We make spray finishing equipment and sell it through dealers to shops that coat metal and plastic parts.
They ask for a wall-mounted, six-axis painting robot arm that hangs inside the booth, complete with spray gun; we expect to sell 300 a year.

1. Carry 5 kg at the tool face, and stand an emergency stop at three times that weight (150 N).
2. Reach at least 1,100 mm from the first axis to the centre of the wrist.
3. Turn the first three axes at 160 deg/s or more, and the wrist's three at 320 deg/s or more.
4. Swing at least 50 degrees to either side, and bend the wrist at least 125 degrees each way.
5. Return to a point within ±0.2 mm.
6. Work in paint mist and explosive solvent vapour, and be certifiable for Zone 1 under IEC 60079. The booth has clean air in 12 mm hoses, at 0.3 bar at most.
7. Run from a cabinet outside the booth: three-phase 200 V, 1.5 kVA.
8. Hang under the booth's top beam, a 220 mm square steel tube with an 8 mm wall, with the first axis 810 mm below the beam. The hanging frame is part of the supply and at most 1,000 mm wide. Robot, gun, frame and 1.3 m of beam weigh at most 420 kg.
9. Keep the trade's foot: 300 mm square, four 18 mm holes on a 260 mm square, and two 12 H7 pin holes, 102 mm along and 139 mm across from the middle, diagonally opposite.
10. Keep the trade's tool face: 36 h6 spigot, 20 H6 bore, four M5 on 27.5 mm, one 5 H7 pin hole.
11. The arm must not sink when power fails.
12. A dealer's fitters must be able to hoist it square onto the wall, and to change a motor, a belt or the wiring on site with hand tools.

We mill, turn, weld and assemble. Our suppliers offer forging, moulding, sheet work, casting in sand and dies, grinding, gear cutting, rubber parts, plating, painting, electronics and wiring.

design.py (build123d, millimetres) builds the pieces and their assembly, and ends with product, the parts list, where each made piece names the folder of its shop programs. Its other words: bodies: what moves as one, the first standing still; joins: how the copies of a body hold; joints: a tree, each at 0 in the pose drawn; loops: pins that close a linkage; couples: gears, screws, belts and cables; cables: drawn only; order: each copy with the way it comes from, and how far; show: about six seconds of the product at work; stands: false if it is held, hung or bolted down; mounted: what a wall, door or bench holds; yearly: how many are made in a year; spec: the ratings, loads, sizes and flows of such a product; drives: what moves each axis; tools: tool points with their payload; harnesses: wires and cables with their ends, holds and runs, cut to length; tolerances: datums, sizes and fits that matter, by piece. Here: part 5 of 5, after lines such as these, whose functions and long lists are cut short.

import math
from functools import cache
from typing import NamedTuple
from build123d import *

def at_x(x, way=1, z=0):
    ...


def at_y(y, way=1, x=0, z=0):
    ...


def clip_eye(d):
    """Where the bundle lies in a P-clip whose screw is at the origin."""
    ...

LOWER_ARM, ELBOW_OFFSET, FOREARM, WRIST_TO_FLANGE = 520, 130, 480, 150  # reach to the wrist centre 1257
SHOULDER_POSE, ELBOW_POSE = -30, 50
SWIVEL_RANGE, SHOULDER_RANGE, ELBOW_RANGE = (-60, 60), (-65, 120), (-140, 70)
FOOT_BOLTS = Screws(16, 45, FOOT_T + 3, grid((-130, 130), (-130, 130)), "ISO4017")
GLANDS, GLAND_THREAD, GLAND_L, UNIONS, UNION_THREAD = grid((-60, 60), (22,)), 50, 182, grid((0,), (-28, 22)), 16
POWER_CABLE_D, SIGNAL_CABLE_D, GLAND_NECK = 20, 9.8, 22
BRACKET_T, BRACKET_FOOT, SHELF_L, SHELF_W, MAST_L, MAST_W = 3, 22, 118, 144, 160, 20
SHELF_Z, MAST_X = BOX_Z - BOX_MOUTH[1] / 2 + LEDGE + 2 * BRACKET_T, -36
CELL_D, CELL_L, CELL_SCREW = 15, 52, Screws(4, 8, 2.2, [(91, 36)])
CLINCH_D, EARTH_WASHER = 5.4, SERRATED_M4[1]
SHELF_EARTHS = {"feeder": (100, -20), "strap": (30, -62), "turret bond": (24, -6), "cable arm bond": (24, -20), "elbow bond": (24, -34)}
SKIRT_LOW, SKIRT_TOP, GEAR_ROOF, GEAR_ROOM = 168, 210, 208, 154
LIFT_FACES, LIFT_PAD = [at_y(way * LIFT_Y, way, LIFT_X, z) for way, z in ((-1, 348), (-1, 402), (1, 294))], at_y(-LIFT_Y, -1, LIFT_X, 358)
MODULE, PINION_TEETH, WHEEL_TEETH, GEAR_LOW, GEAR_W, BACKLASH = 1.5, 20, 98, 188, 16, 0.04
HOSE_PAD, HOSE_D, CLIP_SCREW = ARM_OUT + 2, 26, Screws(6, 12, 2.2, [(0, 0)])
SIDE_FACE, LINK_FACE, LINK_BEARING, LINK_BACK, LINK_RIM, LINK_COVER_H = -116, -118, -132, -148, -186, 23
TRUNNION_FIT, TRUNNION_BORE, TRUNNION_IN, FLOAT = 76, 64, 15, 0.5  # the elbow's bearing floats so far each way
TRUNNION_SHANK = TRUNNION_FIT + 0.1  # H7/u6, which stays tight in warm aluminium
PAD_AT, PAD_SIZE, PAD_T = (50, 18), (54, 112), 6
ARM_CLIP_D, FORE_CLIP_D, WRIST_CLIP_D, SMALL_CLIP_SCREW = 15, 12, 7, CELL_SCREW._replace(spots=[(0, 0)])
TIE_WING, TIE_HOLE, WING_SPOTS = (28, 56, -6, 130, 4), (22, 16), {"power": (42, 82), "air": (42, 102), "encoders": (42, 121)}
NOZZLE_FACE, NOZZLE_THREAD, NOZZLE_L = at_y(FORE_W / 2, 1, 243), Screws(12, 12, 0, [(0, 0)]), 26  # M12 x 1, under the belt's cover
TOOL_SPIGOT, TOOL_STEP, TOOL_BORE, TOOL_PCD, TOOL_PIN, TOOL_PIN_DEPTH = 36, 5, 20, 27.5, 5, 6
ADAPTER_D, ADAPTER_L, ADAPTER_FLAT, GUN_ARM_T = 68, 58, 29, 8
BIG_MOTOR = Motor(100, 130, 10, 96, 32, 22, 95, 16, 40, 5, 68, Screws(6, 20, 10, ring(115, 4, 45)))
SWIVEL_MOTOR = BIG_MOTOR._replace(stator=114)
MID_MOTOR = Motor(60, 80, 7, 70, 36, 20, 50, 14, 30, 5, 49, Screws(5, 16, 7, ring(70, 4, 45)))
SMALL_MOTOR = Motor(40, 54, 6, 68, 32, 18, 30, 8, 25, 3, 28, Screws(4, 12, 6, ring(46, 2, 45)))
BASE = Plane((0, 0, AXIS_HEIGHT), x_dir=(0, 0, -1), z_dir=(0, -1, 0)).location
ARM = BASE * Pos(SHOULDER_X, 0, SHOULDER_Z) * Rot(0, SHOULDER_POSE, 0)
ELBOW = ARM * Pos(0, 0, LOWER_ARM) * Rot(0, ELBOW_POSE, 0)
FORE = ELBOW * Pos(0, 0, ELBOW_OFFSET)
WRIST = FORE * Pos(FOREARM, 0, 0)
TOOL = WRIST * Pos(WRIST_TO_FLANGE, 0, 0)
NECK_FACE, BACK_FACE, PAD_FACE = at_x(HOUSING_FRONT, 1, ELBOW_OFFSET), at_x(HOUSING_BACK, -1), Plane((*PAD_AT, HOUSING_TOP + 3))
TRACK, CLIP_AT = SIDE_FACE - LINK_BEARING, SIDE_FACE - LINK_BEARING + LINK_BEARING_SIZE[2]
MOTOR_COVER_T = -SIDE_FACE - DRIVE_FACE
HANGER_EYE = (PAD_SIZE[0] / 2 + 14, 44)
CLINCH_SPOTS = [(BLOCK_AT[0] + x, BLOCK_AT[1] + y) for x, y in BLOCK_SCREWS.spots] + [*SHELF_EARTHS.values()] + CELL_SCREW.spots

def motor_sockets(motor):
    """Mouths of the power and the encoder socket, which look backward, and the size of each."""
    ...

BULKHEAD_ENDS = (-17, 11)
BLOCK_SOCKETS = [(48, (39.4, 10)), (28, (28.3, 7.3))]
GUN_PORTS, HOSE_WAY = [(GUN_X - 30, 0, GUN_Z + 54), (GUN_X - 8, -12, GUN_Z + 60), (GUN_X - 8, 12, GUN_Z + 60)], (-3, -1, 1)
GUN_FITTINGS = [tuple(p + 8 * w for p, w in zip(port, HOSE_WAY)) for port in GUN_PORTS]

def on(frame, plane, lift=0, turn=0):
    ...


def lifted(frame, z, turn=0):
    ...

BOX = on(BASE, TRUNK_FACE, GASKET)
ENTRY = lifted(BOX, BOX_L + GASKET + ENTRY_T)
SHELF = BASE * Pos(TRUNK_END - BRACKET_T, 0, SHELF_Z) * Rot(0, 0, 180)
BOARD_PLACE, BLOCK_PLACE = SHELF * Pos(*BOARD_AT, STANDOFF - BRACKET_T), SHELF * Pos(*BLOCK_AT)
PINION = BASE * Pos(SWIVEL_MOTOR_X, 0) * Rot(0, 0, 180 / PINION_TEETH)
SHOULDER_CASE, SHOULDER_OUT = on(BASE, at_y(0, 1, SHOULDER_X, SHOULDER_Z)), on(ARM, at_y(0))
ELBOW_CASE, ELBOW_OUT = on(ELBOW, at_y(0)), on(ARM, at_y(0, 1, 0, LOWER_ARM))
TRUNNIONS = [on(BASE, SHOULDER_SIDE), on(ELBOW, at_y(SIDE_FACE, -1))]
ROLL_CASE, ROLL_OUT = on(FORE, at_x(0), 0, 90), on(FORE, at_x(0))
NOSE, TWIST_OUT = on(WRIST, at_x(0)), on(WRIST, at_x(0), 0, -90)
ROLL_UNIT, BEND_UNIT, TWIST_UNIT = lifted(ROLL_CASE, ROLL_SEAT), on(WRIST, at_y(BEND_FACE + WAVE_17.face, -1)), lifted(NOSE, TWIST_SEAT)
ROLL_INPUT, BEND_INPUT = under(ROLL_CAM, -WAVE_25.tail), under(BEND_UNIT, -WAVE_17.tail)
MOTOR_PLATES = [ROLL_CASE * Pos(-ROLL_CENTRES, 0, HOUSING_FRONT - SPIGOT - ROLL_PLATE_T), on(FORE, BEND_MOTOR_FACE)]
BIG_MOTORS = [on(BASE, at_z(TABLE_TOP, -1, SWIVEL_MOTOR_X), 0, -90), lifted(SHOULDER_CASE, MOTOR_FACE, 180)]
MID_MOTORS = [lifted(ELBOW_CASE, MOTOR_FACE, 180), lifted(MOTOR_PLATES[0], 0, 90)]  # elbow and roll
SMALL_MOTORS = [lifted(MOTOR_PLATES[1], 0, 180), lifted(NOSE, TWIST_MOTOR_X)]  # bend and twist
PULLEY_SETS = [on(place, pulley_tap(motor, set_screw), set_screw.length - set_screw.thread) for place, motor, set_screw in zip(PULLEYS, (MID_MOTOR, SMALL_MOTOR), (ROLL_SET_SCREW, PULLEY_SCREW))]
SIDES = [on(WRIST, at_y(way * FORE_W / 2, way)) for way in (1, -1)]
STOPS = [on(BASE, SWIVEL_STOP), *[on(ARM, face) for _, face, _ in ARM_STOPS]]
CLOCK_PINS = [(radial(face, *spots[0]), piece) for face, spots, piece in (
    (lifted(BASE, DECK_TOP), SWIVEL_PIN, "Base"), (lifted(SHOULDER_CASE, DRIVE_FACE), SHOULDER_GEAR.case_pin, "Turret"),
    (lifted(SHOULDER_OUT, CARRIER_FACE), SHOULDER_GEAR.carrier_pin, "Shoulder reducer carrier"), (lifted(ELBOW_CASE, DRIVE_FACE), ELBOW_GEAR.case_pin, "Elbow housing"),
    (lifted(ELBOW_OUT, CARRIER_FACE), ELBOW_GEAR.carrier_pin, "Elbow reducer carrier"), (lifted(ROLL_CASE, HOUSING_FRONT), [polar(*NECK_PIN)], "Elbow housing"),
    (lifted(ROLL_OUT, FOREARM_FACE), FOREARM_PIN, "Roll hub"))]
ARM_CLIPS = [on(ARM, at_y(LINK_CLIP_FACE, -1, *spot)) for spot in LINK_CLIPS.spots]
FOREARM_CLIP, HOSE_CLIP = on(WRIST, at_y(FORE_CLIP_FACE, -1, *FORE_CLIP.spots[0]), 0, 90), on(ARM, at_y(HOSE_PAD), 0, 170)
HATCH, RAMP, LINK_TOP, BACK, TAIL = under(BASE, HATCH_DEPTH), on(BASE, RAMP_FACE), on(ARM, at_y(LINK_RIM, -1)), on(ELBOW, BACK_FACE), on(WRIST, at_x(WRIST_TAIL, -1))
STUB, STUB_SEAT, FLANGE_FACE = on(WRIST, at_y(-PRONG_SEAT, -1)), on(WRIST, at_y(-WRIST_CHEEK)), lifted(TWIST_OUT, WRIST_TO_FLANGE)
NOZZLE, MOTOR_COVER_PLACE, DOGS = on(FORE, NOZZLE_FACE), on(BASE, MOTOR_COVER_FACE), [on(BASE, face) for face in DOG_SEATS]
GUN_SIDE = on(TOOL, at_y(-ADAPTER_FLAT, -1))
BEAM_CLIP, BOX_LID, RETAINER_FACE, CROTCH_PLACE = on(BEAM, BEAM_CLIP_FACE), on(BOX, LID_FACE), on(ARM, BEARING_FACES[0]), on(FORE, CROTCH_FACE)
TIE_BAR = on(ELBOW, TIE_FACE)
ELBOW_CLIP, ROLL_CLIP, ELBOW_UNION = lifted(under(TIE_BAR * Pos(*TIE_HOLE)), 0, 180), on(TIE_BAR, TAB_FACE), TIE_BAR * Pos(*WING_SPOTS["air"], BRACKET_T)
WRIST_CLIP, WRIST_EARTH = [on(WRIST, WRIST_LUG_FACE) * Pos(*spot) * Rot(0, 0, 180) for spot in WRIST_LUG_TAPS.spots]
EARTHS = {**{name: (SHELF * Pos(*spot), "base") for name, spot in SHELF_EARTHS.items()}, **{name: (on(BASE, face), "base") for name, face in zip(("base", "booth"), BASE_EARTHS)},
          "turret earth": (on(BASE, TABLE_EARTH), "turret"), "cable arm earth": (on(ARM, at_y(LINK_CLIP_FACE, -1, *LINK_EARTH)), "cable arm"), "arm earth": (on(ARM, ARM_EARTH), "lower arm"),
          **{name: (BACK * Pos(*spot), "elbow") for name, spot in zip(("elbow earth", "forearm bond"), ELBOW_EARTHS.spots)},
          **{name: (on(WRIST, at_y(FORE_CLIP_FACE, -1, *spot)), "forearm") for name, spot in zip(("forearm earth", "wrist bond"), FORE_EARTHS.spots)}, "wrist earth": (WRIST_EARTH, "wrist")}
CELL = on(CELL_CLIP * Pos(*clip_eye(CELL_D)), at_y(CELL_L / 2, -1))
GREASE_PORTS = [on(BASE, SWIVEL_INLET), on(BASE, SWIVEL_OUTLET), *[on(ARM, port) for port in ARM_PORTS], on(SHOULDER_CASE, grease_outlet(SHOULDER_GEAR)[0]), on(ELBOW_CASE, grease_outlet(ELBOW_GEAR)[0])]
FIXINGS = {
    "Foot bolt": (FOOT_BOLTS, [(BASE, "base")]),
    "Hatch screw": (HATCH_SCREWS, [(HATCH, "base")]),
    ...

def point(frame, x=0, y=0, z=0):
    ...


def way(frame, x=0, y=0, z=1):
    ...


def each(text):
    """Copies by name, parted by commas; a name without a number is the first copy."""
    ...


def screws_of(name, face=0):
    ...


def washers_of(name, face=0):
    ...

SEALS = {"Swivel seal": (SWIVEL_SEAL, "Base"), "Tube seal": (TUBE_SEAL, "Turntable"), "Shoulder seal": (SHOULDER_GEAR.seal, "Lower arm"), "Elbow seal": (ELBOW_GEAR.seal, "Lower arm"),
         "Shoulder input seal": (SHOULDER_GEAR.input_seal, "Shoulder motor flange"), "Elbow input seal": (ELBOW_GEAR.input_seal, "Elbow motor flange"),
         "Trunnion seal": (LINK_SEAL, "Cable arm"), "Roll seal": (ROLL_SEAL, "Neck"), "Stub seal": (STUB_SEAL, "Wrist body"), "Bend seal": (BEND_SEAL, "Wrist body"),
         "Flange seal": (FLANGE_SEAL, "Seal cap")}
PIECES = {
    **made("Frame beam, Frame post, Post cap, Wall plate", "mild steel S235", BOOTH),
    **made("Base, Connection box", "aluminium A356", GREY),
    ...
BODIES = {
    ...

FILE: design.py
    "turret": "Turntable, Turret, Swivel reducer case, Wheel bearing outer ring, Tube seal, Turret dowel, Turret diamond pin, Turret gasket, Turret cover, Name plate, Harness mast-2, Seal sleeve, "
              "Stop dog, Stop dog-2, Grease plug-2, Grease plug-5, Clocking pin-2, Motor cover, "
              "Swivel motor stator, Swivel motor brake, Swivel motor encoder, Main motor stator, Main motor brake, Main motor encoder, "
              "Shoulder motor flange, Shoulder sleeve, Shoulder input seal, Shoulder reducer case, Trunnion, Trunnion bearing inner ring, Circlip",
    "lower arm": "Lower arm, Shoulder reducer carrier, Elbow reducer carrier, Shoulder seal, Elbow seal, Stop buffer-2, Arm stop pin, Elbow buffer, Elbow buffer-2, Elbow stop pin, Elbow stop pin-2, "
                 "Clocking pin-3, Clocking pin-5, Grease plug-3, Grease plug-4, Hose clip",
    "cable arm": "Cable arm, Bearing retainer, Cable arm gasket, Cable arm cover, Arm clip, Arm clip-2, Trunnion seal, Trunnion seal-2, Trunnion bearing outer ring, Trunnion bearing outer ring-2",
    "elbow": "Elbow housing, Elbow reducer case, Elbow input seal, Elbow motor flange, Elbow motor stator, Elbow motor brake, Elbow motor encoder, Elbow trunnion, Trunnion bearing inner ring-2, Circlip-2, "
             "Clocking pin-4, Clocking pin-6, Grease plug-6, Tie bar, Elbow gasket, Elbow cover, Eye bolt, Hose hanger, Neck, Roll reducer housing, Roll seal, Roll belt, Roll motor plate, "
             "Elbow motor stator-2, Elbow motor brake-2, Elbow motor encoder-2, Elbow sleeve, Tie bar nut, Tie bar nut-2, Elbow clip, Roll clip, Elbow union, Union nut",
    "forearm": "Forearm, Roll hub, Roll sleeve, Roll tube, Roll reducer output, Crotch gasket, Crotch cap, Forearm clip, Side gasket, Side gasket-2, Side cover, Side cover-2, Bend belt, Motor plate, "
               "Wrist motor stator, Wrist motor brake, Wrist motor encoder, Wrist reducer housing, Bend sleeve, Wrist stub, Stub bush, Stub bearing inner ring, Purge nozzle, Clocking pin-7",
    "wrist": "Wrist body, Wrist reducer output, Stub seal, Stub bearing outer ring, Tail gasket, Tail cover, Wrist nose, Twist reducer housing, Seal cap, Flange seal, "
             "Wrist motor stator-2, Wrist motor brake-2, Wrist motor encoder-2, Bend seal, Wrist clip",
    "flange": "Tool flange, Twist reducer output, Tool pin, Gun adapter, Gun arm, Spray gun",
    "swivel input": "Swivel centre gear, Swivel wheel, Wheel bearing inner ring",
    "swivel rotor": "Swivel motor rotor, Swivel pinion, Pinion set screw",
    "shoulder rotor": "Main motor rotor, Shoulder input gear",
    "elbow rotor": "Elbow motor rotor, Elbow input gear",
    "roll input": "Roll wave generator, Roll pulley",
    "roll rotor": "Elbow motor rotor-2, Roll motor pulley, Roll set screw",
    "bend input": "Wrist wave generator, Bend pulley",
    "bend rotor": "Wrist motor rotor, Motor pulley, Pulley set screw",
    "twist rotor": "Wrist motor rotor-2, Twist wave generator",
}


def hinge(name, fixed, moves, frame, limits=None, pose=0):
    return {"name": name, "type": "hinge", "on": fixed, "moves": moves, "at": point(frame), "axis": way(frame)} | ({"range": [limit - pose for limit in limits]} if limits else {})


JOINTS = [
    hinge("swivel", "base", "turret", lifted(BASE, SKIRT_LOW), SWIVEL_RANGE),
    hinge("shoulder", "turret", "lower arm", SHOULDER_OUT, SHOULDER_RANGE, SHOULDER_POSE),
    hinge("elbow", "lower arm", "elbow", ELBOW_OUT, ELBOW_RANGE, ELBOW_POSE),  # the controller also keeps the forearm within -165 to +205 of the base
    # The wrist axes have no hard stops: the controller keeps their ranges, and the gun off the arm and the wall
    hinge("roll", "elbow", "forearm", ROLL_UNIT, (-190, 190)),
    hinge("bend", "forearm", "wrist", on(WRIST, at_y(0)), (-145, 145)),
    hinge("twist", "wrist", "flange", TWIST_UNIT, (-360, 360)),
    hinge("cable arm", "turret", "cable arm", lifted(SHOULDER_OUT, LINK_BEARING)),
    *[hinge(body, link, body, frame) for body, link, frame in (
        ("swivel input", "turret", lifted(BASE, GEAR_LOW)), ("swivel rotor", "turret", lifted(PINION, GEAR_LOW)), ("shoulder rotor", "turret", BIG_MOTORS[1]), ("elbow rotor", "elbow", MID_MOTORS[0]),
        ("roll input", "elbow", ROLL_UNIT), ("roll rotor", "elbow", MID_MOTORS[1]), ("bend input", "forearm", BEND_INPUT), ("bend rotor", "forearm", SMALL_MOTORS[0]), ("twist rotor", "wrist", SMALL_MOTORS[1]))],
]
COUPLES = [
    *[{"follows": follows, "drive": drive, "ratio": ratio, "between": each(pair), "unit": True} for follows, drive, ratio, pair in (
        ("swivel input", "swivel", -32.54, "Swivel centre gear, Swivel reducer carrier"), ("shoulder rotor", "shoulder", 141, "Shoulder input gear, Shoulder reducer carrier"),
        ("elbow rotor", "elbow", -126, "Elbow input gear, Elbow reducer carrier"), ("roll input", "roll", -50, "Roll wave generator, Roll reducer output"),
        ("bend input", "bend", -50, "Wrist wave generator, Wrist reducer output"), ("twist rotor", "twist", -50, "Twist wave generator, Twist reducer output"))],
    {"follows": "swivel rotor", "drive": "swivel input", "ratio": -WHEEL_TEETH / PINION_TEETH, "between": each("Swivel pinion, Swivel wheel")},
    # Both belts are toothed, 20 to 32; their ratio is left to the pulleys' diameters
    {"follows": "roll rotor", "drive": "roll input", "between": each("Roll motor pulley, Roll pulley"), "belt": "Roll belt-1"},
    {"follows": "bend rotor", "drive": "bend input", "between": each("Motor pulley, Bend pulley"), "belt": "Bend belt-1"},
]
# Rated: motor torque x ratio x 0.85 for the cycloids. The strain wave units are sealed and greased for life; they lose their drag (0.6 N m at the roll, 0.3 at the bend, and 0.15 at the twist,
# which its motor's shaft seal closes) and then 15%, and a belt loses 5%. That leaves the bend 18 N m. The roll has the elbow's 400 W motor, good for 56 N m, and its amplifier holds it to its rating.
# No rating exceeds the reducer's. The brakes hold 1275 N m at the swivel, 1130 at the shoulder and 240 at the elbow: twice the arm's weight or more
DRIVES = [{"joint": joint, "by": [f"{motor} motor stator-{k}", f"{motor} motor rotor-{k}"], "rated": rated, "peak": peak, "speed": speed, "brake": True} for joint, motor, k, rated, peak, speed in (
    ("swivel", "Swivel", 1, 490, 1220, 185), ("shoulder", "Main", 1, 380, 1020, 185), ("elbow", "Elbow", 1, 136, 405, 185),
    ("roll", "Elbow", 2, 18, 52, 360), ("bend", "Wrist", 1, 16, 34, 410), ("twist", "Wrist", 2, 13, 34, 500))]
PRESSED = [*[f"{seal}, {seat}" for seal, (_, seat) in SEALS.items()], "Trunnion seal-2, Cable arm", "Centre tube, Base", "Seal sleeve, Turntable",
           "Shoulder sleeve, Shoulder motor flange", "Elbow sleeve, Elbow motor flange", "Roll sleeve, Roll hub",
           "Trunnion, Motor cover", "Elbow trunnion, Elbow housing", "Wheel bearing inner ring, Swivel wheel", "Stub bearing outer ring, Wrist body", "Tool pin, Tool flange",
           *[f"Standoff-{k}, Connector bracket" for k in (1, 2, 3, 4)], *[f"Clocking pin-{k + 1}, {piece}" for k, (_, piece) in enumerate(CLOCK_PINS)],
           *[f"Clinch nut-{k + 1}, Connector bracket" for k in range(len(CLINCH_SPOTS))], "Swivel stop pin, Base", "Arm stop pin, Lower arm", "Stop buffer, Swivel stop pin", "Stop buffer-2, Arm stop pin",
           *[pair.format(k) for k in (1, 2) for pair in ("Elbow stop pin-{}, Lower arm", "Elbow buffer-{0}, Elbow stop pin-{0}", "Trunnion bearing outer ring-{}, Cable arm", "Tie bar nut-{}, Tie bar")],
           "Turret dowel, Turntable", "Turret diamond pin, Turntable", "Foot pin, Wall plate", "Foot diamond pin, Wall plate"]
# Round dowels are drawn at their nominal size and go in with retaining compound; standoffs and clinch nuts are swaged into their sheet
# The frame's seams are MAG fillet welds
JOINS = [[*each(pair), "press"] for pair in PRESSED] + [[f"Frame post-{k}", other, "weld"] for k in (1, 2) for other in each(f"Frame beam, Wall plate, Post cap-{k}")]
JOINS += [["Cell clip-1", "Backup cell-1", "clamp"], ["Bend sleeve-1", "Wrist reducer housing-1", "glue"]]  # retaining compound, since a press fit would pinch the reducer's bearing
# Fits that are held closer than usual: a point on the axis, the diameter, and its band
FITS = {**{name: ([0, 0, -TRUNNION_IN / 2], TRUNNION_SHANK, [0, 0.02]) for name in ("Trunnion", "Elbow trunnion")},
        "Motor cover": ([0, 0, MOTOR_COVER_T / 2], TRUNNION_FIT, "H7"), "Elbow housing": ([0, SIDE_FACE + TRUNNION_IN / 2, 0], TRUNNION_FIT, "H7"),
        "Tool flange": ([0, 0, WRIST_TO_FLANGE - TOOL_STEP / 2], TOOL_BORE, "H6")}


# ---------------------------------------------------------------- order of assembly
def put(names, frame=None, travel=0):
    """It comes down the frame's z, or up it if the travel is negative."""
    return {"put": each(names)} | ({"from": way(frame, 0, 0, travel), "travel": abs(travel)} if frame else {})


def fasten(name, face=0):
    return put(", ".join(screws_of(name, face)), FIXINGS[name][1][face][0], 300)


def with_washers(name, face=0):
    return [put(", ".join(washers_of(name, face)), FIXINGS[name][1][face][0], 300), fasten(name, face)]


def earth_number(name):
    return list(EARTHS).index(name) + 1


def earthed(*names):
    return [put(f"Earth {part}-{earth_number(name)}", EARTHS[name][0], 60) for name in names for part in ("lock washer", "screw")]


def clocked(k):
    return put(f"Clocking pin-{k}", CLOCK_PINS[k - 1][0], 120)


def round_the_side(name, spots):
    """What lies under an overhang is brought in from the nearer side, and then goes toward the wall."""
    return [{"put": [f"{name}-{k + 1}" for k, (_, y) in enumerate(spots) if y * side > 0], "path": [[0, -60, 0], [400 * side, 0, 0]]} for side in (1, -1)]


def group(name, *steps):
    return {"group": name, "steps": list(steps)}


def motor_of(name, k=1):
    return ", ".join(f"{name} motor {part}-{k}" for part in ("stator", "rotor", "brake", "encoder"))


def wave_of(name):
    return f"{name} reducer housing, {name} reducer output, {name} wave generator"


def bearing_of(name, k=1):
    return f"{name} bearing inner ring-{k}, {name} bearing outer ring-{k}"


def pitch_drive(name, frame, motor, k):
    """Motor, flange and reducer of the shoulder (0) or the elbow (1). The carrier's pin is pressed in on the bench, with an anvil under the carrier."""
    return [group(f"{name} motor", put(motor_of(motor)), put(f"{name} input gear", frame, 60), fasten("Draw screw", k)),
            group(f"{name} drive", put(f"{name} motor flange"), put(f"{name} sleeve", frame, 30), put(f"{name} input seal", frame, 50), put(f"@{name} motor", frame, -80),
                  fasten(f"{motor} motor screw", 1 - k)),
            group(f"{name} reducer", put(f"{name} reducer case, {name} reducer carrier"), clocked(2 * k + 3)),
            clocked(2 * k + 2), put(f"@{name} drive", frame, 330), put(f"@{name} reducer", frame, 150), fasten(f"{name} case screw")]


def belt_motor(name, k, plate, motor, copy, pulley, set_screw):
    """Plate, motor and pulley of the roll (0) or the bend (1)."""
    return group(name, put(plate), put(motor_of(motor, copy), MOTOR_PLATES[k], -50), fasten(f"{motor} motor screw", copy - 1), put(pulley, MOTOR_PLATES[k], 40), put(set_screw, PULLEY_SETS[k], 40))


def looped(belt):  # an endless belt is looped over its pulleys while the motor plate is slack, and then tensioned
    return {"put": each(belt), "in_place": "wound"}


def lid(gasket, name, frame, screws, face=0):
    return [put(gasket, frame, 120), put(name, frame, 120), fasten(screws, face)]


# Socket screws are class 12.9, button heads 10.9 and foot bolts 8.8, coated with zinc flake: all are torqued, with medium threadlocker, and the plugs get thread sealant.
# Machined joints of the housings that have no cut gasket are laid in liquid gasket, and each reducer is filled with grease before its plugs go in
ORDER = [
    group("frame", put("Frame beam"), put("Frame post, Frame post-2", on(BASE, at_x(0)), 60), put("Post cap, Post cap-2", on(BASE, at_x(0)), 60), put("Wall plate", BASE, 60), put("Foot pin, Foot diamond pin", BASE, 60)),
    put("Base"), put("Swivel seal", BASE, 40), put("Centre tube", BASE, -260), clocked(1), put("Swivel stop pin", BASE, 100), put("Stop buffer", BASE, 60),
    # The reducer's centre gear comes loose. It stands on the anvil while the wheel's bearing, which covers the wheel's screws, is pressed on
    group("swivel wheel", put("Swivel centre gear"), put("Swivel wheel", BASE, 40), fasten("Wheel screw"), put(bearing_of("Wheel"), BASE, 30)),
    group("swivel reducer", put("Swivel reducer case, Swivel reducer carrier"), put("@swivel wheel", BASE, 40)),
    group("table", put("Turntable"), put("Seal sleeve", BASE, -60), put("@swivel reducer", BASE, -90), fasten("Swivel case screw"),
          put("Stop dog, Stop dog-2", BASE, -120), fasten("Dog screw"), fasten("Dog screw", 1), put("Turret dowel, Turret diamond pin", BASE, 30)),
    put("@table", BASE, 160), *with_washers("Swivel carrier screw"), put("Tube seal", BASE, 30),
    group("swivel motor", put(motor_of("Swivel")), put("Swivel pinion", BASE, -60), put("Pinion set screw", on(PINION, at_x(0, -1)), 80)),
    put("@swivel motor", BASE, 70), fasten("Main motor screw"), put("Harness mast-2", BASE, 40), fasten("Mast screw"), *earthed("turret earth"),
    put("Turret", BASE, 200), fasten("Turret screw"), fasten("Rear turret screw"),
    *[step for k in range(len(LIFT_FACES)) for step in with_washers("Blanking screw", k)], put("Name plate", BASE, 150), fasten("Name plate screw"),
    group("motor cover", put("Motor cover"), put("Trunnion", TRUNNIONS[0], 40)), put("@motor cover", TRUNNIONS[0], 120), fasten("Motor cover screw"),
    *pitch_drive("Shoulder", SHOULDER_CASE, "Main", 0),
    group("lower arm", put("Lower arm"), put("Shoulder seal, Elbow seal", SHOULDER_OUT, -30), put("Arm stop pin, Elbow stop pin, Elbow stop pin-2", STOPS[1], 60),
          put("Stop buffer-2, Elbow buffer, Elbow buffer-2", STOPS[1], 60)),
    put("@lower arm", SHOULDER_OUT, 150), *with_washers("Shoulder carrier screw"),
    belt_motor("roll motor", 0, "Roll motor plate", "Elbow", 2, "Roll motor pulley", "Roll set screw"),
    group("neck", put("Neck"), put(wave_of("Roll"), ROLL_CASE, 100), fasten("Roll case screw"), put("Roll pulley", ROLL_INPUT, 40), fasten("Roll pulley screw"),
          put("@roll motor", ROLL_CASE, -50), looped("Roll belt"), *with_washers("Roll plate screw")),
    group("tie bar", put("Tie bar"), put("Tie bar nut", ELBOW_CLIP, -20), put("Tie bar nut-2", ROLL_CLIP, -20), put("Elbow union", ELBOW_UNION, 40), put("Union nut", ELBOW_UNION, -30),
          put("Elbow clip", ELBOW_CLIP, 30), fasten("Small clip screw"), put("Roll clip", ROLL_CLIP, 30), fasten("Small clip screw", 1)),
    *pitch_drive("Elbow", ELBOW_CASE, "Elbow", 1)[:3],
    group("elbow", put("Elbow housing"), put("Elbow trunnion", TRUNNIONS[1], 40), *pitch_drive("Elbow", ELBOW_CASE, "Elbow", 1)[3:], clocked(6), put("@neck", ROLL_CASE, 160), fasten("Neck screw"),
          put("Grease plug-6", GREASE_PORTS[5], 30), put("Roll seal", ROLL_CASE, 30), put("@tie bar", BACK, 60), fasten("Tie bar screw"), *earthed("elbow earth", "forearm bond"),
          put("Eye bolt", ELBOW, 30), put("Hose hanger", ELBOW, 60), fasten("Hanger screw")),
    put("@elbow", ELBOW_OUT, -120), *with_washers("Elbow carrier screw"),
    group("cable arm", put("Cable arm"), put(bearing_of("Trunnion"), LINK_TOP, 100), put(bearing_of("Trunnion", 2), LINK_TOP, 100), put("Bearing retainer", LINK_TOP, 100), fasten("Retainer screw"),
          put("Trunnion seal, Trunnion seal-2", LINK_TOP, -30)),
    put("@cable arm", LINK_TOP, 120), put("Circlip, Circlip-2", LINK_TOP, 100), *[put(f"Grease plug-{k + 1}", place, 30) for k, place in enumerate(GREASE_PORTS[:5])],
    group("forearm", put("Roll hub"), put("Roll sleeve", ROLL_OUT, -40), put("Roll tube", ROLL_OUT, 140), fasten("Roll tube screw"), clocked(7), put("Forearm", ROLL_OUT, 30), fasten("Forearm screw")),
    put("@forearm", ROLL_OUT, 140), fasten("Roll hub screw"), put("Crotch gasket", ROLL_OUT, 250), put("Crotch cap", ROLL_OUT, 250), fasten("Crotch screw"),
    group("wrist", put("Wrist body"), put("Bend seal", SIDES[0], 30), put("Wrist clip", WRIST_CLIP, 60), fasten("Small clip screw", 2), *earthed("wrist earth")),
    group("bend reducer", put(wave_of("Wrist")), put("Bend sleeve", BEND_UNIT, 40)),
    put("@wrist", ROLL_OUT, 200), put("@bend reducer", SIDES[0], 100), fasten("Prong screw"), fasten("Bend output screw"),
    put(bearing_of("Stub"), STUB, 100), put("Stub seal", STUB, 100), put("Wrist stub", STUB, 100), fasten("Prong screw", 1), put("Stub bush", STUB, 100), fasten("Bush screw"),
    put("Bend pulley", BEND_INPUT, 40), fasten("Input screw"), belt_motor("bend motor", 1, "Motor plate", "Wrist", 1, "Motor pulley", "Pulley set screw"), put("@bend motor", SIDES[0], 140),
    looped("Bend belt"), fasten("Motor plate screw"),
    put("Harness mast", BOX, 190),
    group("cell", put("Cell clip"), put("Backup cell", CELL, 60)),
    group("connectors", put("Connector bracket"), put("Standoff, Standoff-2, Standoff-3, Standoff-4", BASE, -30), put(", ".join(f"Clinch nut-{k + 1}" for k in range(len(CLINCH_SPOTS))), BASE, -30),
          put("Encoder board", BASE, 30), fasten("Board screw"), put("@cell", BASE, 30), fasten("Cell screw"),
          put("Power connector", BASE, 30), fasten("Connector screw"), *earthed(*SHELF_EARTHS)),
    put("@connectors", BOX, 40), fasten("Bracket screw"), *earthed("base"),
    put("Arm clip, Arm clip-2", LINK_TOP, 60), fasten("Clip screw", 1), fasten("Clip screw", 2),
    *earthed("cable arm earth", "forearm earth", "wrist bond"), put("Forearm clip", STUB, 60), fasten("Forearm clip screw"),
    # The harnesses are in by now: the nozzle and the twist motor are plugged outside, and then go in
    put("Purge nozzle", NOZZLE, 45),
    group("twist drive", put("Wrist nose"), put(wave_of("Twist"), NOSE, 80), put(motor_of("Wrist", 2), NOSE, -50), fasten("Wrist motor screw", 1), fasten("Twist draw screw"),
          put("Seal cap", NOSE, 30), fasten("Seal cap screw"), put("Flange seal", NOSE, 20), put("Tool flange", NOSE, 30), fasten("Flange screw")),
    put("@twist drive", NOSE, 170), fasten("Nose screw"),
    put("Box gasket", BOX, 150), put("Connection box", BOX, 150), *with_washers("Box screw"), put("Entry gasket", BOX, 30),
    group("entry", put("Entry plate"), put("Exhaust union, Supply union", BOX, 40), put("Power gland, Cable gland", BOX, 60), put("Gland nut, Gland nut-2", BOX, -30)),
    put("@entry", BOX, 60), *with_washers("Entry screw"), put("Lid gasket", BOX_LID, 120), put("Box lid", BOX_LID, 120), *with_washers("Lid screw"),
    *lid("Hatch gasket", "Hatch cover", HATCH, "Hatch screw"), *lid("Turret gasket", "Turret cover", RAMP, "Turret cover screw"),
    *lid("Cable arm gasket", "Cable arm cover", LINK_TOP, "Cable arm screw"), *lid("Elbow gasket", "Elbow cover", BACK, "Elbow cover screw"),
    *lid("Side gasket", "Side cover", SIDES[0], "Side cover screw"), *lid("Side gasket-2", "Side cover-2", SIDES[1], "Side cover screw", 1),
    # The tail cover goes straight on, with the wrist swung out of the fork; here it comes in from the side
    *[{"put": names, "path": [[14 * v for v in way(TAIL)], [250 * v for v in way(WRIST)]]} for names in (each("Tail gasket"), each("Tail cover"), screws_of("Tail screw"))],
    # The frame hangs in the booth, and the robot is hoisted onto its two pins by the turret's three lifting threads; here the frame comes to the robot
    put("@frame", BASE, -80), *round_the_side("Foot washer", FOOT_BOLTS.spots), *round_the_side("Foot bolt", FOOT_BOLTS.spots),
    put("Tool pin", NOSE, 20), put("Gun adapter", NOSE, 30), fasten("Tool screw"), put("Gun arm", GUN_SIDE, 60), fasten("Adapter screw"), put("Spray gun", GUN_SIDE, -60), fasten("Gun screw"),
    put("Hose clip", HOSE_CLIP, 40), fasten("Clip screw"), put("Hose clip-2", BEAM_CLIP, 40), put("Clip screw-4", BEAM_CLIP, 60), *earthed("booth", "arm earth"),
]


# ---------------------------------------------------------------- wiring and hoses inside the housings
# All supplies come from the cabinet outside the booth (three-phase 200 V, 1.5 kVA), which holds their breakers, fuses and current limits:
#   motor phases U, V, W: one channel of the six-axis amplifier each, 200 V; swivel 6.3 A (16 at peak), shoulder 6 A (16), elbow 2.6 A (8), wrist axes 1.6 A (3.6); power feeder
#   brakes: 24 V from the cabinet's brake unit, one switched output each; 0.45 A on swivel and shoulder, which lose 2% in 20 m of power feeder, and 0.3 A on the others
#   earth: the power feeder has one core for each motor and one of 2.5 mm2 for the shelf, and its gland clamps its screen. From the shelf a strap goes to the base, and AWG16 bonds with ring
#     terminals to turret, cable arm and elbow housing, and on to forearm and wrist: 0.05 ohms to the wrist. Serrated washers earth the box, its lid and the entry plate.
#     From the booth's earth bar one lead goes to the base, and two go with the paint hoses to the lower arm and the gun
#   encoders: 24 V behind a 1 A fuse, switched on like the drives only once the housings are purged; 0.22 A, which lose 0.6 V in 20 m of signal feeder. From 6.5 V or more the encoder board
#     makes their 5 V, up to 2 A: each takes 0.15 A, and 0.25 at switch-on. One RS-485 pair each goes to the servo board.
#     Each cable's screen is earthed in the cabinet by its drain wire (SCREEN), and parts the cores from the 200 V wires
#   turn counters: 3.6 V, 0.2 mA, from the backup cell through two diodes and a resistor on the encoder board; only this circuit, which is intrinsically safe, is live without the purge.
#     The cabinet reads its level. A new cell is plugged into the board's free socket before the old one is drawn
#   stop buttons, booth door, and the purge air's pressure and flow switches are outside the robot: in the cabinet they cut the amplifier's contactors and the brake supply,
#     and the purge switches the encoders' supply as well
# Each axis by its letter: motor, place, stator, wire size of the phases, their current, and the brake's
AXES = {"S": (SWIVEL_MOTOR, BIG_MOTORS[0], "Swivel motor stator-1", 16, 6.3, 0.45), "L": (BIG_MOTOR, BIG_MOTORS[1], "Main motor stator-1", 18, 6, 0.45),
        "U": (MID_MOTOR, MID_MOTORS[0], "Elbow motor stator-1", 20, 2.6, 0.3), "R": (MID_MOTOR, MID_MOTORS[1], "Elbow motor stator-2", 20, 1.6, 0.3),
        **{letter: (SMALL_MOTOR, SMALL_MOTORS[k], f"Wrist motor stator-{k + 1}", 20, 1.6, 0.3) for k, letter in enumerate("BT")}}
ARM_AXES, FOREARM_AXES = "SLUR", "BT"
# The encoders' plugs are of another family than the power plugs, and each on the board has its own number of pins
ENCODER_NETS, ENCODER_AMPS = ("+5V", "GND", "{}_D+", "{}_D-", "BAT", "SCREEN"), 0.15
ENCODER_PINS = {"J1": ["+24V", "GND", *[f"{letter}_D{sign}" for letter in AXES for sign in "+-"], "CELL_LEVEL", "SCREEN"],
                **{ref: [net.format(letter) for letter in letters for net in ENCODER_NETS] + [None] * spare for ref, letters, spare in (("J2", "SLU", 0), ("J3", "RBT", 2))}}


def end(copy, by, frame, at, out, row=(0, 1, 0), **more):
    return {"on": copy, "by": by, "at": point(frame, *at), "out": way(frame, *out), "row": way(frame, *row), **more}


def loose_end(frame, at, out, **more):
    return {"by": "open", "at": point(frame, *at), "out": way(frame, *out), **more}


def hold(frame, at, along, **how):
    return {**how, "at": point(frame, *at), "along": way(frame, *along)}


def via(frame, *points):
    return [point(frame, *p) for p in points]


def earth(name, out):
    return {name: end(f"Earth screw-{earth_number(name)}", "ring M4", EARTHS[name][0], (0, 0, EARTH_WASHER), out, (0, 0, 1))}


def bonds(*links):
    return [["PE", f"{link} bond.1", f"{link} earth.1", "AWG16 PTFE 600 V flex green-yellow", 0] for link in links]


def block_ends(side):
    return {name: end("Power connector-1", plug, BLOCK_PLACE, (12 * side, 0, z), (side, 0, 0)) for name, plug, (z, _) in zip(("main axes", "wrist axes"), ("Mini-Fit 2x9", "Micro-Fit 2x9"), BLOCK_SOCKETS)}


def wing_ends(side, mate):
    """The plug pairs and the air union on the tie bar, from the housing's side (-1) or the cover's (1)."""
    plugs = {name: end("Tie bar-1", plug, TIE_BAR, (*WING_SPOTS[name], BRACKET_T), (0, 0, side), (1, 0, 0), mates=f"{mate}.{name}") for name, plug in (("power", "Micro-Fit 2x6"), ("encoders", "DF11 2x6"))}
    return plugs | {"air": end("Elbow union-1", "fitting", ELBOW_UNION, (0, 0, BULKHEAD_ENDS[side > 0]), (0, 0, side))}


def motor_ends(letters):
    ends = {}
    for letter in letters:
        motor, place, stator, *_ = AXES[letter]
        for name, plug, (mouth, _) in zip(("power", "encoder"), ("Mini-Fit 2x3" if motor.frame == BIG_MOTOR.frame else "Micro-Fit 2x3", "JST PHD 2x3"), motor_sockets(motor)):
            ends[f"{letter} {name}"] = end(stator, plug, place, mouth, (0, 0, -1), keyed=f"marker sleeve {letter}")
    return ends


def power_cores(letter):
    """Six an axis: net, wire size, colour and current."""
    *_, size, amps, brake = AXES[letter]
    return [(f"{letter}_U", size, "red", amps), (f"{letter}_V", size, "white", amps), (f"{letter}_W", size, "black", amps), ("PE", size, "green-yellow", 0),
            (f"{letter}_BRAKE+", 22, "brown", brake), (f"{letter}_BRAKE-", 22, "blue", brake)]


def plug_pin(letter, n, plugs):
    """The plug and the pin of an axis's nth core; each plug is given with the axes that it carries."""
    return next((plug, str(6 * letters.index(letter) + n + 1)) for plug, letters in plugs.items() if letter in letters)


# The power plugs and the encoder plugs at each place
AT_SHELF = {"main axes": "SLU", "wrist axes": "RBT"}, {"J2": "SLU", "J3": "RBT"}
AT_ELBOW = {"power": FOREARM_AXES}, {"encoders": FOREARM_AXES}
AT_MOTORS = [{f"{letter} {name}": letter for letter in AXES} for name in ("power", "encoder")]


def power_wires(letters, *places):
    return [[net, *[".".join(plug_pin(letter, n, plugs)) for plugs, _ in places], f"AWG{awg} PTFE 600 V flex {colour}", amps]
            for letter in letters for n, (net, awg, colour, amps) in enumerate(power_cores(letter))]


def encoder_cables(letters, *places):
    cores = list(enumerate(zip(ENCODER_NETS, ("red 0.14 mm2", "black 0.14 mm2", "blue", "white", "orange", "green"))))
    return [{"kind": "6x0.08 screened twisted pair robot cable", "d": 3.6, **{side: plug_pin(letter, 0, plugs)[0] for side, (_, plugs) in zip(("from", "to"), places)},
             "cores": [[net.format(letter), *[plug_pin(letter, n, plugs)[1] for _, plugs in places], colour, ENCODER_AMPS if n < 2 else 0.01] for n, (net, colour) in cores]} for letter in letters]


def purge_tube(start, stop):
    return {"kind": "PU hose 6x4", "d": 6, "from": start, "to": stop}


def clipped(place, d, clip):
    return hold(place, clip_eye(d), (0, 1, 0), by=clip)


def sleeved(*run):
    return {"via": list(run), "cover": "braid"}


def to_motor(start, letter, length, frame, *points):
    """The sleeved power lead and the encoder cable go side by side to their sockets."""
    motor, place, *_ = AXES[letter]
    power, encoder = [[[round(a + mouth[1] * b, 3) for a, b in zip(p, way(place, 0, 1, 0))] for p in via(frame, *points)] for mouth, _ in motor_sockets(motor)]
    return [sleeved(start, length, *power, f"{letter} power"), [start, length + 5, *encoder, f"{letter} encoder"]]


# The purge tube ends under the belt's cover. From there the air flows back to the exhaust union: past the bend motor, and through the bend reducer's bore, the wrist and the stub;
# then through forearm, elbow housing, cable arm, turret and base. The lower arm holds nothing electric, and is closed and not purged.
# Over every joint the fine-stranded wires lie in a loose braid. The two harnesses part on the tie bar, under the elbow's cover: with their plugs drawn and the roll motor
# taken out backward, the roll belt comes off over the forearm harness's short tail, while neck and forearm stay on. The cable arm comes off over the arm harness's end
ARM_HARNESS = {
    "name": "Arm", "after": "Forearm clip screw-1",
    "ends": {**block_ends(-1), **motor_ends(ARM_AXES), **wing_ends(-1, "Forearm"),
             **{ref: {"board": "Encoder board-1", "ref": ref, "keyed": "light blue housings on the encoders' circuits"} for ref in ("J2", "J3")},
             "air in": end("Supply union-1", "fitting", ENTRY, (*UNIONS[1], -26), (0, 0, -1)),
             **earth("turret bond", (-1, 0, 0)), **earth("cable arm bond", (-1, 0, 0)), **earth("elbow bond", (-1, 0, 0)),
             **earth("turret earth", (-1, 0, 0)), **earth("cable arm earth", (0, 1, 0)), **earth("elbow earth", (-1, 0, 0))},
    "holds": {"trunk": hold(BASE, (-215, 0, SHELF_Z + 10), (1, 0, 0), tie="Harness mast-1"), "base": hold(BASE, (-170, 0, SHELF_Z + 10), (1, 0, 0), tie="Harness mast-1"),
              "turret": hold(BASE, (MAST_X + 10, 0, 370), (0, 0, 1), tie="Harness mast-2"), "mast": hold(BASE, (MAST_X - 5, 0, 340), (0, 0, -1), tie="Harness mast-2"),
              **{f"arm {k + 1}": clipped(place, ARM_CLIP_D, f"Arm clip-{k + 1}") for k, place in enumerate(ARM_CLIPS)}, "elbow": clipped(ELBOW_CLIP, ARM_CLIP_D, "Elbow clip-1")},
    "runs": [["main axes", 148, "trunk"], ["wrist axes", 148, "trunk"],
             ["J2", 180, *via(SHELF, (15, 20, 55), (-35, 10, 35)), "trunk"], ["J3", 205, *via(SHELF, (30, 30, 62), (-35, 14, 40)), "trunk"],
             ["air in", 290, *via(SHELF, (60, 5, 75), (-30, 10, 78)), "trunk"],
             ["turret bond", 116, "trunk"], ["cable arm bond", 118, "trunk"], ["elbow bond", 122, "trunk"],
             sleeved("trunk", 45, "base", 495, *via(BASE, (-60, 0, 42), (-8, 0, 75), (0, 0, 120), (0, 0, 230)), "turret"),
             *to_motor("turret", "S", 285, BASE, (-10, 25, 425), (50, 62, 425), (86, 62, 370)),
             *to_motor("turret", "L", 340, BASE, (0, -10, 430), (90, -50, 475), (160, -55, 503)),
             ["turret", 95, *via(BASE, (-28, 14, 388), (-38, 22, 382), (-44, 10, 362)), "mast", 150, *via(BASE, (-52, 20, 290), (-52, 46, 250)), "turret earth"],
             sleeved("turret", 615, *via(BASE, (0, -20, 430), (100, -60, 455), (195, -78, 480), (235, -110, 505)), *via(ARM, (5, -150, 5), (25, -175, 70)), "arm 1",
                     111, "arm 2", 430, *via(ARM, (25, -178, 450), (3, -150, 515)), *via(ELBOW, (0, -110, 0), (-20, -72, 5), (-62, -48, 32)), "elbow"),
             ["cable arm earth", 125, *via(ARM, (52, -182, 190), (46, -180, 228)), "arm 1"],
             *to_motor("elbow", "U", 210, ELBOW, (-74, -24, 113), (-72, -4, 100), (-72, 0, 70), (-64, -8, 36), (-44, -8, 10)),
             *to_motor("elbow", "R", 138, ELBOW, (-62, -42, 116), (-20, -40, 100)),
             ["elbow", 130, *via(ELBOW, (-66, -44, 122), (-44, -44, 156)), "air"],
             sleeved("elbow", 105, *via(ELBOW, (-70, -52, 118), (-58, -54, 142)), "power"),
             ["elbow", 140, *via(ELBOW, (-66, -30, 125), (-54, -32, 172)), "encoders"],
             ["elbow", 60, *via(ELBOW, (-80, -48, 118)), "elbow earth"]],
    "wires": power_wires(ARM_AXES, AT_SHELF, AT_MOTORS) + power_wires(FOREARM_AXES, AT_SHELF, AT_ELBOW) + bonds("turret", "cable arm", "elbow"),
    "cables": [*encoder_cables(ARM_AXES, AT_SHELF, AT_MOTORS), *encoder_cables(FOREARM_AXES, AT_SHELF, AT_ELBOW), purge_tube("air in", "air")],
}

FOREARM_HARNESS = {
    "name": "Forearm", "after": "Forearm clip screw-1",
    "ends": {**wing_ends(1, "Arm"), **motor_ends(FOREARM_AXES), "air out": end("Purge nozzle-1", "fitting", NOZZLE, (0, 0, -NOZZLE_L), (0, 0, -1)),
             **earth("forearm bond", (-1, 0, 0)), **earth("forearm earth", (1, 0, 0)), **earth("wrist bond", (-1, 0, 0)), **earth("wrist earth", (0, 1, 0))},
    "holds": {"roll": clipped(ROLL_CLIP, FORE_CLIP_D, "Roll clip-1"), "forearm": clipped(FOREARM_CLIP, FORE_CLIP_D, "Forearm clip-1"), "wrist": clipped(WRIST_CLIP, WRIST_CLIP_D, "Wrist clip-1"),
              "motor": hold(SMALL_MOTORS[0], (SMALL_MOTOR.frame / 2 + 4, 0, -101), (0, 0, 1), tie="Wrist motor brake-1")},
    "runs": [["air", 120, *via(ELBOW, (-134, -36, 170), (-146, -12, 150)), "roll"],
             sleeved("power", 105, *via(ELBOW, (-132, -36, 152), (-140, -14, 139)), "roll"),
             ["encoders", 140, *via(ELBOW, (-134, -32, 184), (-148, -4, 156)), "roll"],
             ["forearm bond", 110, *via(ELBOW, (-106, -56, 140), (-132, -24, 128)), "roll"],
             sleeved("roll", 530, *via(FORE, (-40, 0, 6), (30, 0, 4), (175, 0, 0), (235, -30, 0), (290, -76, 0)), "forearm"),
             ["forearm", 420, *via(FORE, (412, -92, 16), (385, -108, 34), (310, -88, 32), (256, -40, 34), (243, 20, 8)), "air out"],
             sleeved("forearm", 275, *via(FORE, (412, -92, -16), (385, -105, -34), (310, -88, -30), (272, -45, -14)), "motor"), *to_motor("motor", "B", 70, FORE),
             ["forearm", 65, *via(FORE, (402, -77, 16)), "forearm earth"], ["wrist bond", 60, *via(FORE, (350, -77, -18)), "forearm"],
             sleeved("forearm", 345, *via(WRIST, (-55, -106, 0), (-12, -104, 2), (0, -48, 10), (-3, -20, 26), (-12, 8, 33), (-45, 22, 36), (-80, 14, 28)), "wrist"),
             *to_motor("wrist", "T", 205, WRIST, (-82, 4, -30), (-45, -8, -40), (-12, 20, -30), (12, 26, -6)),
             ["wrist", 52, *via(WRIST, (-95, 10, -26), (-92, 16, -34)), "wrist earth"]],
    "wires": power_wires(FOREARM_AXES, AT_ELBOW, AT_MOTORS) + bonds("forearm", "wrist"),
    "cables": [*encoder_cables(FOREARM_AXES, AT_ELBOW, AT_MOTORS), purge_tube("air", "air out")],
}


def feeder(k, gland):
    """The holds in a gland, the far end behind the frame, the jacket's end in the box, and the runs between them."""
    x, y = GLANDS[k]
    return ({name: hold(ENTRY, (x, y, z), (0, 0, 1), by=gland) for name, z in (("union", GLAND_L - 30), ("gland", -19))},
            {"cabinet": loose_end(ENTRY, (x, -380, 302), (0, 1, 0), row=way(ENTRY, 1, 0, 0), pitch=0.3), "jacket": hold(ENTRY, (x, y, -32), (0, 0, -1), by="strip")},
            [{"via": ["cabinet", 505, *via(ENTRY, (x, -100, 305), (x, -10, 272)), "union"], "cover": "grey conduit 40"}, ["union", GLAND_L - 10, "gland", 13, "jacket"]])


def power_feeder():
    holds, ends, conduit = feeder(0, "Power gland-1")
    plugs = {name: plug | {"fitted_in_place": True} for name, plug in block_ends(1).items()}
    cores = [(net, ".".join(plug_pin(letter, n, AT_SHELF[0])), "1.25 mm2" if awg < 20 else "0.75 mm2", colour, amps) for letter in AXES for n, (net, awg, colour, amps) in enumerate(power_cores(letter))]
    cores = list(enumerate([*cores, ("PE", "feeder.1", "2.5 mm2", "green-yellow", 0)], 1))
    return {"name": "Power feeder", "after": "Entry screw-1", "holds": holds, "ends": {**ends, **plugs, **earth("feeder", (0, -1, 0))},
            "runs": [*conduit, ["jacket", 102, *via(SHELF, (102, -50, 86)), "main axes"], ["jacket", 107, *via(SHELF, (100, -82, 32)), "wrist axes"], ["jacket", 125, *via(SHELF, (106, -84, 15)), "feeder"]],
            "wires": [[net, f"jacket.{n}", terminal, f"{size} 600 V flex {colour}", amps] for n, (net, terminal, size, colour, amps) in cores],
            "cables": [{"kind": "37x0.75 screened 600 V servo cable", "d": POWER_CABLE_D, "from": "cabinet", "to": "jacket",
                        "cores": [[net, str(n), str(n), f"{colour} {size}", amps] for n, (net, _, size, colour, amps) in cores]}]}


def signal_feeder():
    holds, ends, conduit = feeder(1, "Cable gland-1")
    colours = ("red", "black", *[core for pair in ("blue", "yellow", "green", "violet", "brown", "grey") for core in (pair, "white")], "orange", "pink")
    cores = [[net, str(n + 1), str(n + 1), colours[n], 0.25 if n < 2 else 0.01] for n, net in enumerate(ENCODER_PINS["J1"])]
    return {"name": "Signal feeder", "after": "Entry screw-1", "holds": holds,
            "ends": {**ends, "J1": {"board": "Encoder board-1", "ref": "J1", "fitted_in_place": True}},
            "runs": [*conduit, {"via": ["jacket", 120, *via(SHELF, (85, 50, 80)), "J1"], "cover": "twisted"}],
            "wires": [[net, f"jacket.{pin}", f"J1.{pin}", f"0.25 mm2 {colour}", amps] for net, pin, _, colour, amps in cores],
            "cables": [{"kind": "16x0.25 screened twisted pair cable", "d": SIGNAL_CABLE_D, "from": "cabinet", "to": "jacket", "cores": cores}]}


PURGE_HOSES = [{"name": f"Purge {name}", "after": "Lid screw-1",
                "ends": {"union": end(f"{name.title()} union-1", "fitting", ENTRY, (x, y, 28), (0, 0, 1)), "valves": loose_end(ENTRY, (x, -330, high - 20), (0, 1, 0))},
                "runs": [["union", length, *via(ENTRY, (x, y - 8, high - 80), (x, y - 110, high)), "valves"]],
                "cables": [{"kind": "black PU hose 12x8", "d": 12, "from": "union", "to": "valves"}]}
               for name, high, length, (x, y) in zip(("exhaust", "supply"), (220, 260), (475, 565), UNIONS)]
CELL_LEAD = {"name": "Cell lead", "after": "Cell screw-1",
             "ends": {"cell": end("Backup cell-1", "lead", CELL, (0, 0, CELL_L), (0, 0, 1), (1, 0, 0), pitch=2), "BT1": {"board": "Encoder board-1", "ref": "BT1"}},
             "runs": [{"via": ["cell", 90, *via(SHELF, (98, 80, 20), (72, 72, 32)), "BT1"], "cover": "twisted"}],
             "wires": [["CELL", "cell.1", "BT1.1", "AWG26 red", 0.01], ["GND", "cell.2", "BT1.2", "AWG26 black", 0.01]]}
EARTH_STRAP = {"name": "Earth strap", "after": f"Earth screw-{earth_number('base')}", "ends": earth("strap", (0, -1, 0)) | earth("base", (0, 1, 0)),
               "runs": [["strap", 85, *via(SHELF, (28, -84, 14), (14, -70, 26)), "base"]], "wires": [["PE", "strap.1", "base.1", "2.5 mm2 flex green-yellow", 0]]}
BONDING_LEAD = {"name": "Bonding lead", "ends": {**earth("booth", (0, 1, 0)), "bar": loose_end(BASE, (-540, 120, -200), (0, 0, 1))},
                "runs": [["booth", 525, *via(BASE, (-315, 132, 160), (-400, 122, 70), (-520, 120, 10)), "bar"]], "wires": [["PE", "booth.1", "bar.1", "4 mm2 flex green-yellow", 0]]}
GUN_HOSES = {"paint": "white PTFE-lined paint hose 12x6", "atomising air": "white PU hose 12x8", "trigger air": "white PU hose 12x8"}
PAINT_HOSES = {
    "name": "Paint hoses",
    "ends": {"supply": loose_end(BASE, (-794, 138, -240), (0, 0, 1), row=way(BASE, 0, 1, 0)),
             "gun": end("Spray gun-1", "fitting", TOOL, GUN_FITTINGS[0], HOSE_WAY, pins=dict(zip("1234", via(TOOL, *GUN_FITTINGS, GUN_FITTINGS[0])))),  # the gun's earth lead is crimped in the paint hose's metal fitting
             **earth("arm earth", (0, 1, 0))},
    "holds": {"shoulder": hold(HOSE_CLIP, clip_eye(HOSE_D), (0, 1, 0), by="Hose clip-1"), "beam": hold(BEAM_CLIP, clip_eye(HOSE_D), (0, 1, 0), by="Hose clip-2")},
    "runs": [{"via": ["supply", 160, "beam", 1600, *via(BASE, (-770, 138, 20), (-680, 136, 120), (-529, 135, 180), (-240, 195, 242), (83, 270, 290), (300, 250, 400)), "shoulder"], "cover": "white spiral"},
             {"via": ["shoulder", 1700, *via(BASE, (223, 300, 740), (186, 307, 919), (180, 179, 1146), (267, 14, 1222), (429, -95, 1158), (572, -116, 1039), (733, -52, 980)), "gun"], "cover": "white spiral"},
             ["shoulder", 95, "arm earth"]],
    "wires": [["PE", f"supply.{4 + k}", terminal, "AWG16 PTFE flex green-yellow", 0] for k, terminal in enumerate(("arm earth.1", "gun.4"))],
    "cables": [{"kind": kind, "d": 12, "from": "supply", "to": "gun"} for kind in GUN_HOSES.values()],
}
HARNESSES = [ARM_HARNESS, FOREARM_HARNESS, power_feeder(), signal_feeder(), CELL_LEAD, EARTH_STRAP, BONDING_LEAD, *PURGE_HOSES, PAINT_HOSES]
# Two elastic cords keep the hoses' loop up: one from the hanger's eye, one from the gun adapter; each is drawn fast to its link and doesn't follow the hoses
CORDS = [{"d": 4, "finish": "white nylon", "through": [[body, p] for p in via(frame, *points)]} for body, frame, points in (
    ("elbow", on(ELBOW, PAD_FACE), ((*HANGER_EYE, 0), (38, 62, 82), (15, 58, 103), (12, 36, 86), (*HANGER_EYE, PAD_T + 6))),
    ("flange", TOOL, ((28, 0, ADAPTER_D / 2 + 2), (46, -28, 116), (60, -54, 130), (48, -70, 104), (28, -8, ADAPTER_D / 2 + 2))))]

product = {
    "name": "Wall-mounted six-axis painting robot",
    "yearly": 300,
    "pieces": PIECES,
    "bodies": {body: each(names) + [copy for name, (_, faces) in FIXINGS.items() for k, (_, link) in enumerate(faces) if link == body for copy in screws_of(name, k) + washers_of(name, k)]
               + [f"Earth lock washer-{earth_number(name)}" for name, (_, link) in EARTHS.items() if link == body] for body, names in BODIES.items()},
    "joins": JOINS,
    "tolerances": {name: {"features": [{"at": at, "d": d, "size": size}]} for name, (at, d, size) in FITS.items()},
    "joints": JOINTS,
    "loops": [{"between": ["cable arm", "elbow"], "at": point(TRUNNIONS[1], z=TRACK), "axis": way(ELBOW_OUT)}],
    "couples": COUPLES,
    "drives": DRIVES,
    "tools": [{"on": "Tool flange-1", "at": point(TOOL), "payload_kg": 5}],
    "harnesses": HARNESSES,
    "cables": CORDS,
    "order": ORDER,
    "show": [{"move": dict(zip(("swivel", "shoulder", "elbow", "roll", "bend", "twist"), angles)), "seconds": seconds} for *angles, seconds in (
        (-43, 16, -50, 48, 56, -53, 0.9), (0, 2, -42, 0, 44, 0, 0.6), (43, 16, -50, -48, 56, 53, 0.6), (41, 12, -23, -64, 42, 77, 0.5),
        (0, -4, -14, 0, 22, 0, 0.6), (-41, 12, -23, 64, 42, -77, 0.6), (0, 48, -112, 0, 100, 0, 1.2), (0, 0, 0, 0, 0, 0, 1.4))],
    "stands": False,
    "mounted": ["Frame beam-1"],  # the beam runs on to the booth's columns
    "spec": {"grams": 110000 + 2000 + 249000, "volts": 200, "watts": 1500, "mates": [["Tool flange-1", "PCD 27.5"], ["Base-1", "holes 260"]],
             # the payload at three times its weight, as in an emergency stop, and the purge air's highest pressure
             "loads": [{"on": "Tool flange-1", "newtons": 150, "way": [0, 0, -1], "at": point(TOOL)},
                       *[{"in": housing, "bar": 0.3} for housing in each("Base, Connection box, Turret, Cable arm, Elbow housing, Forearm, Wrist body")]]},
}
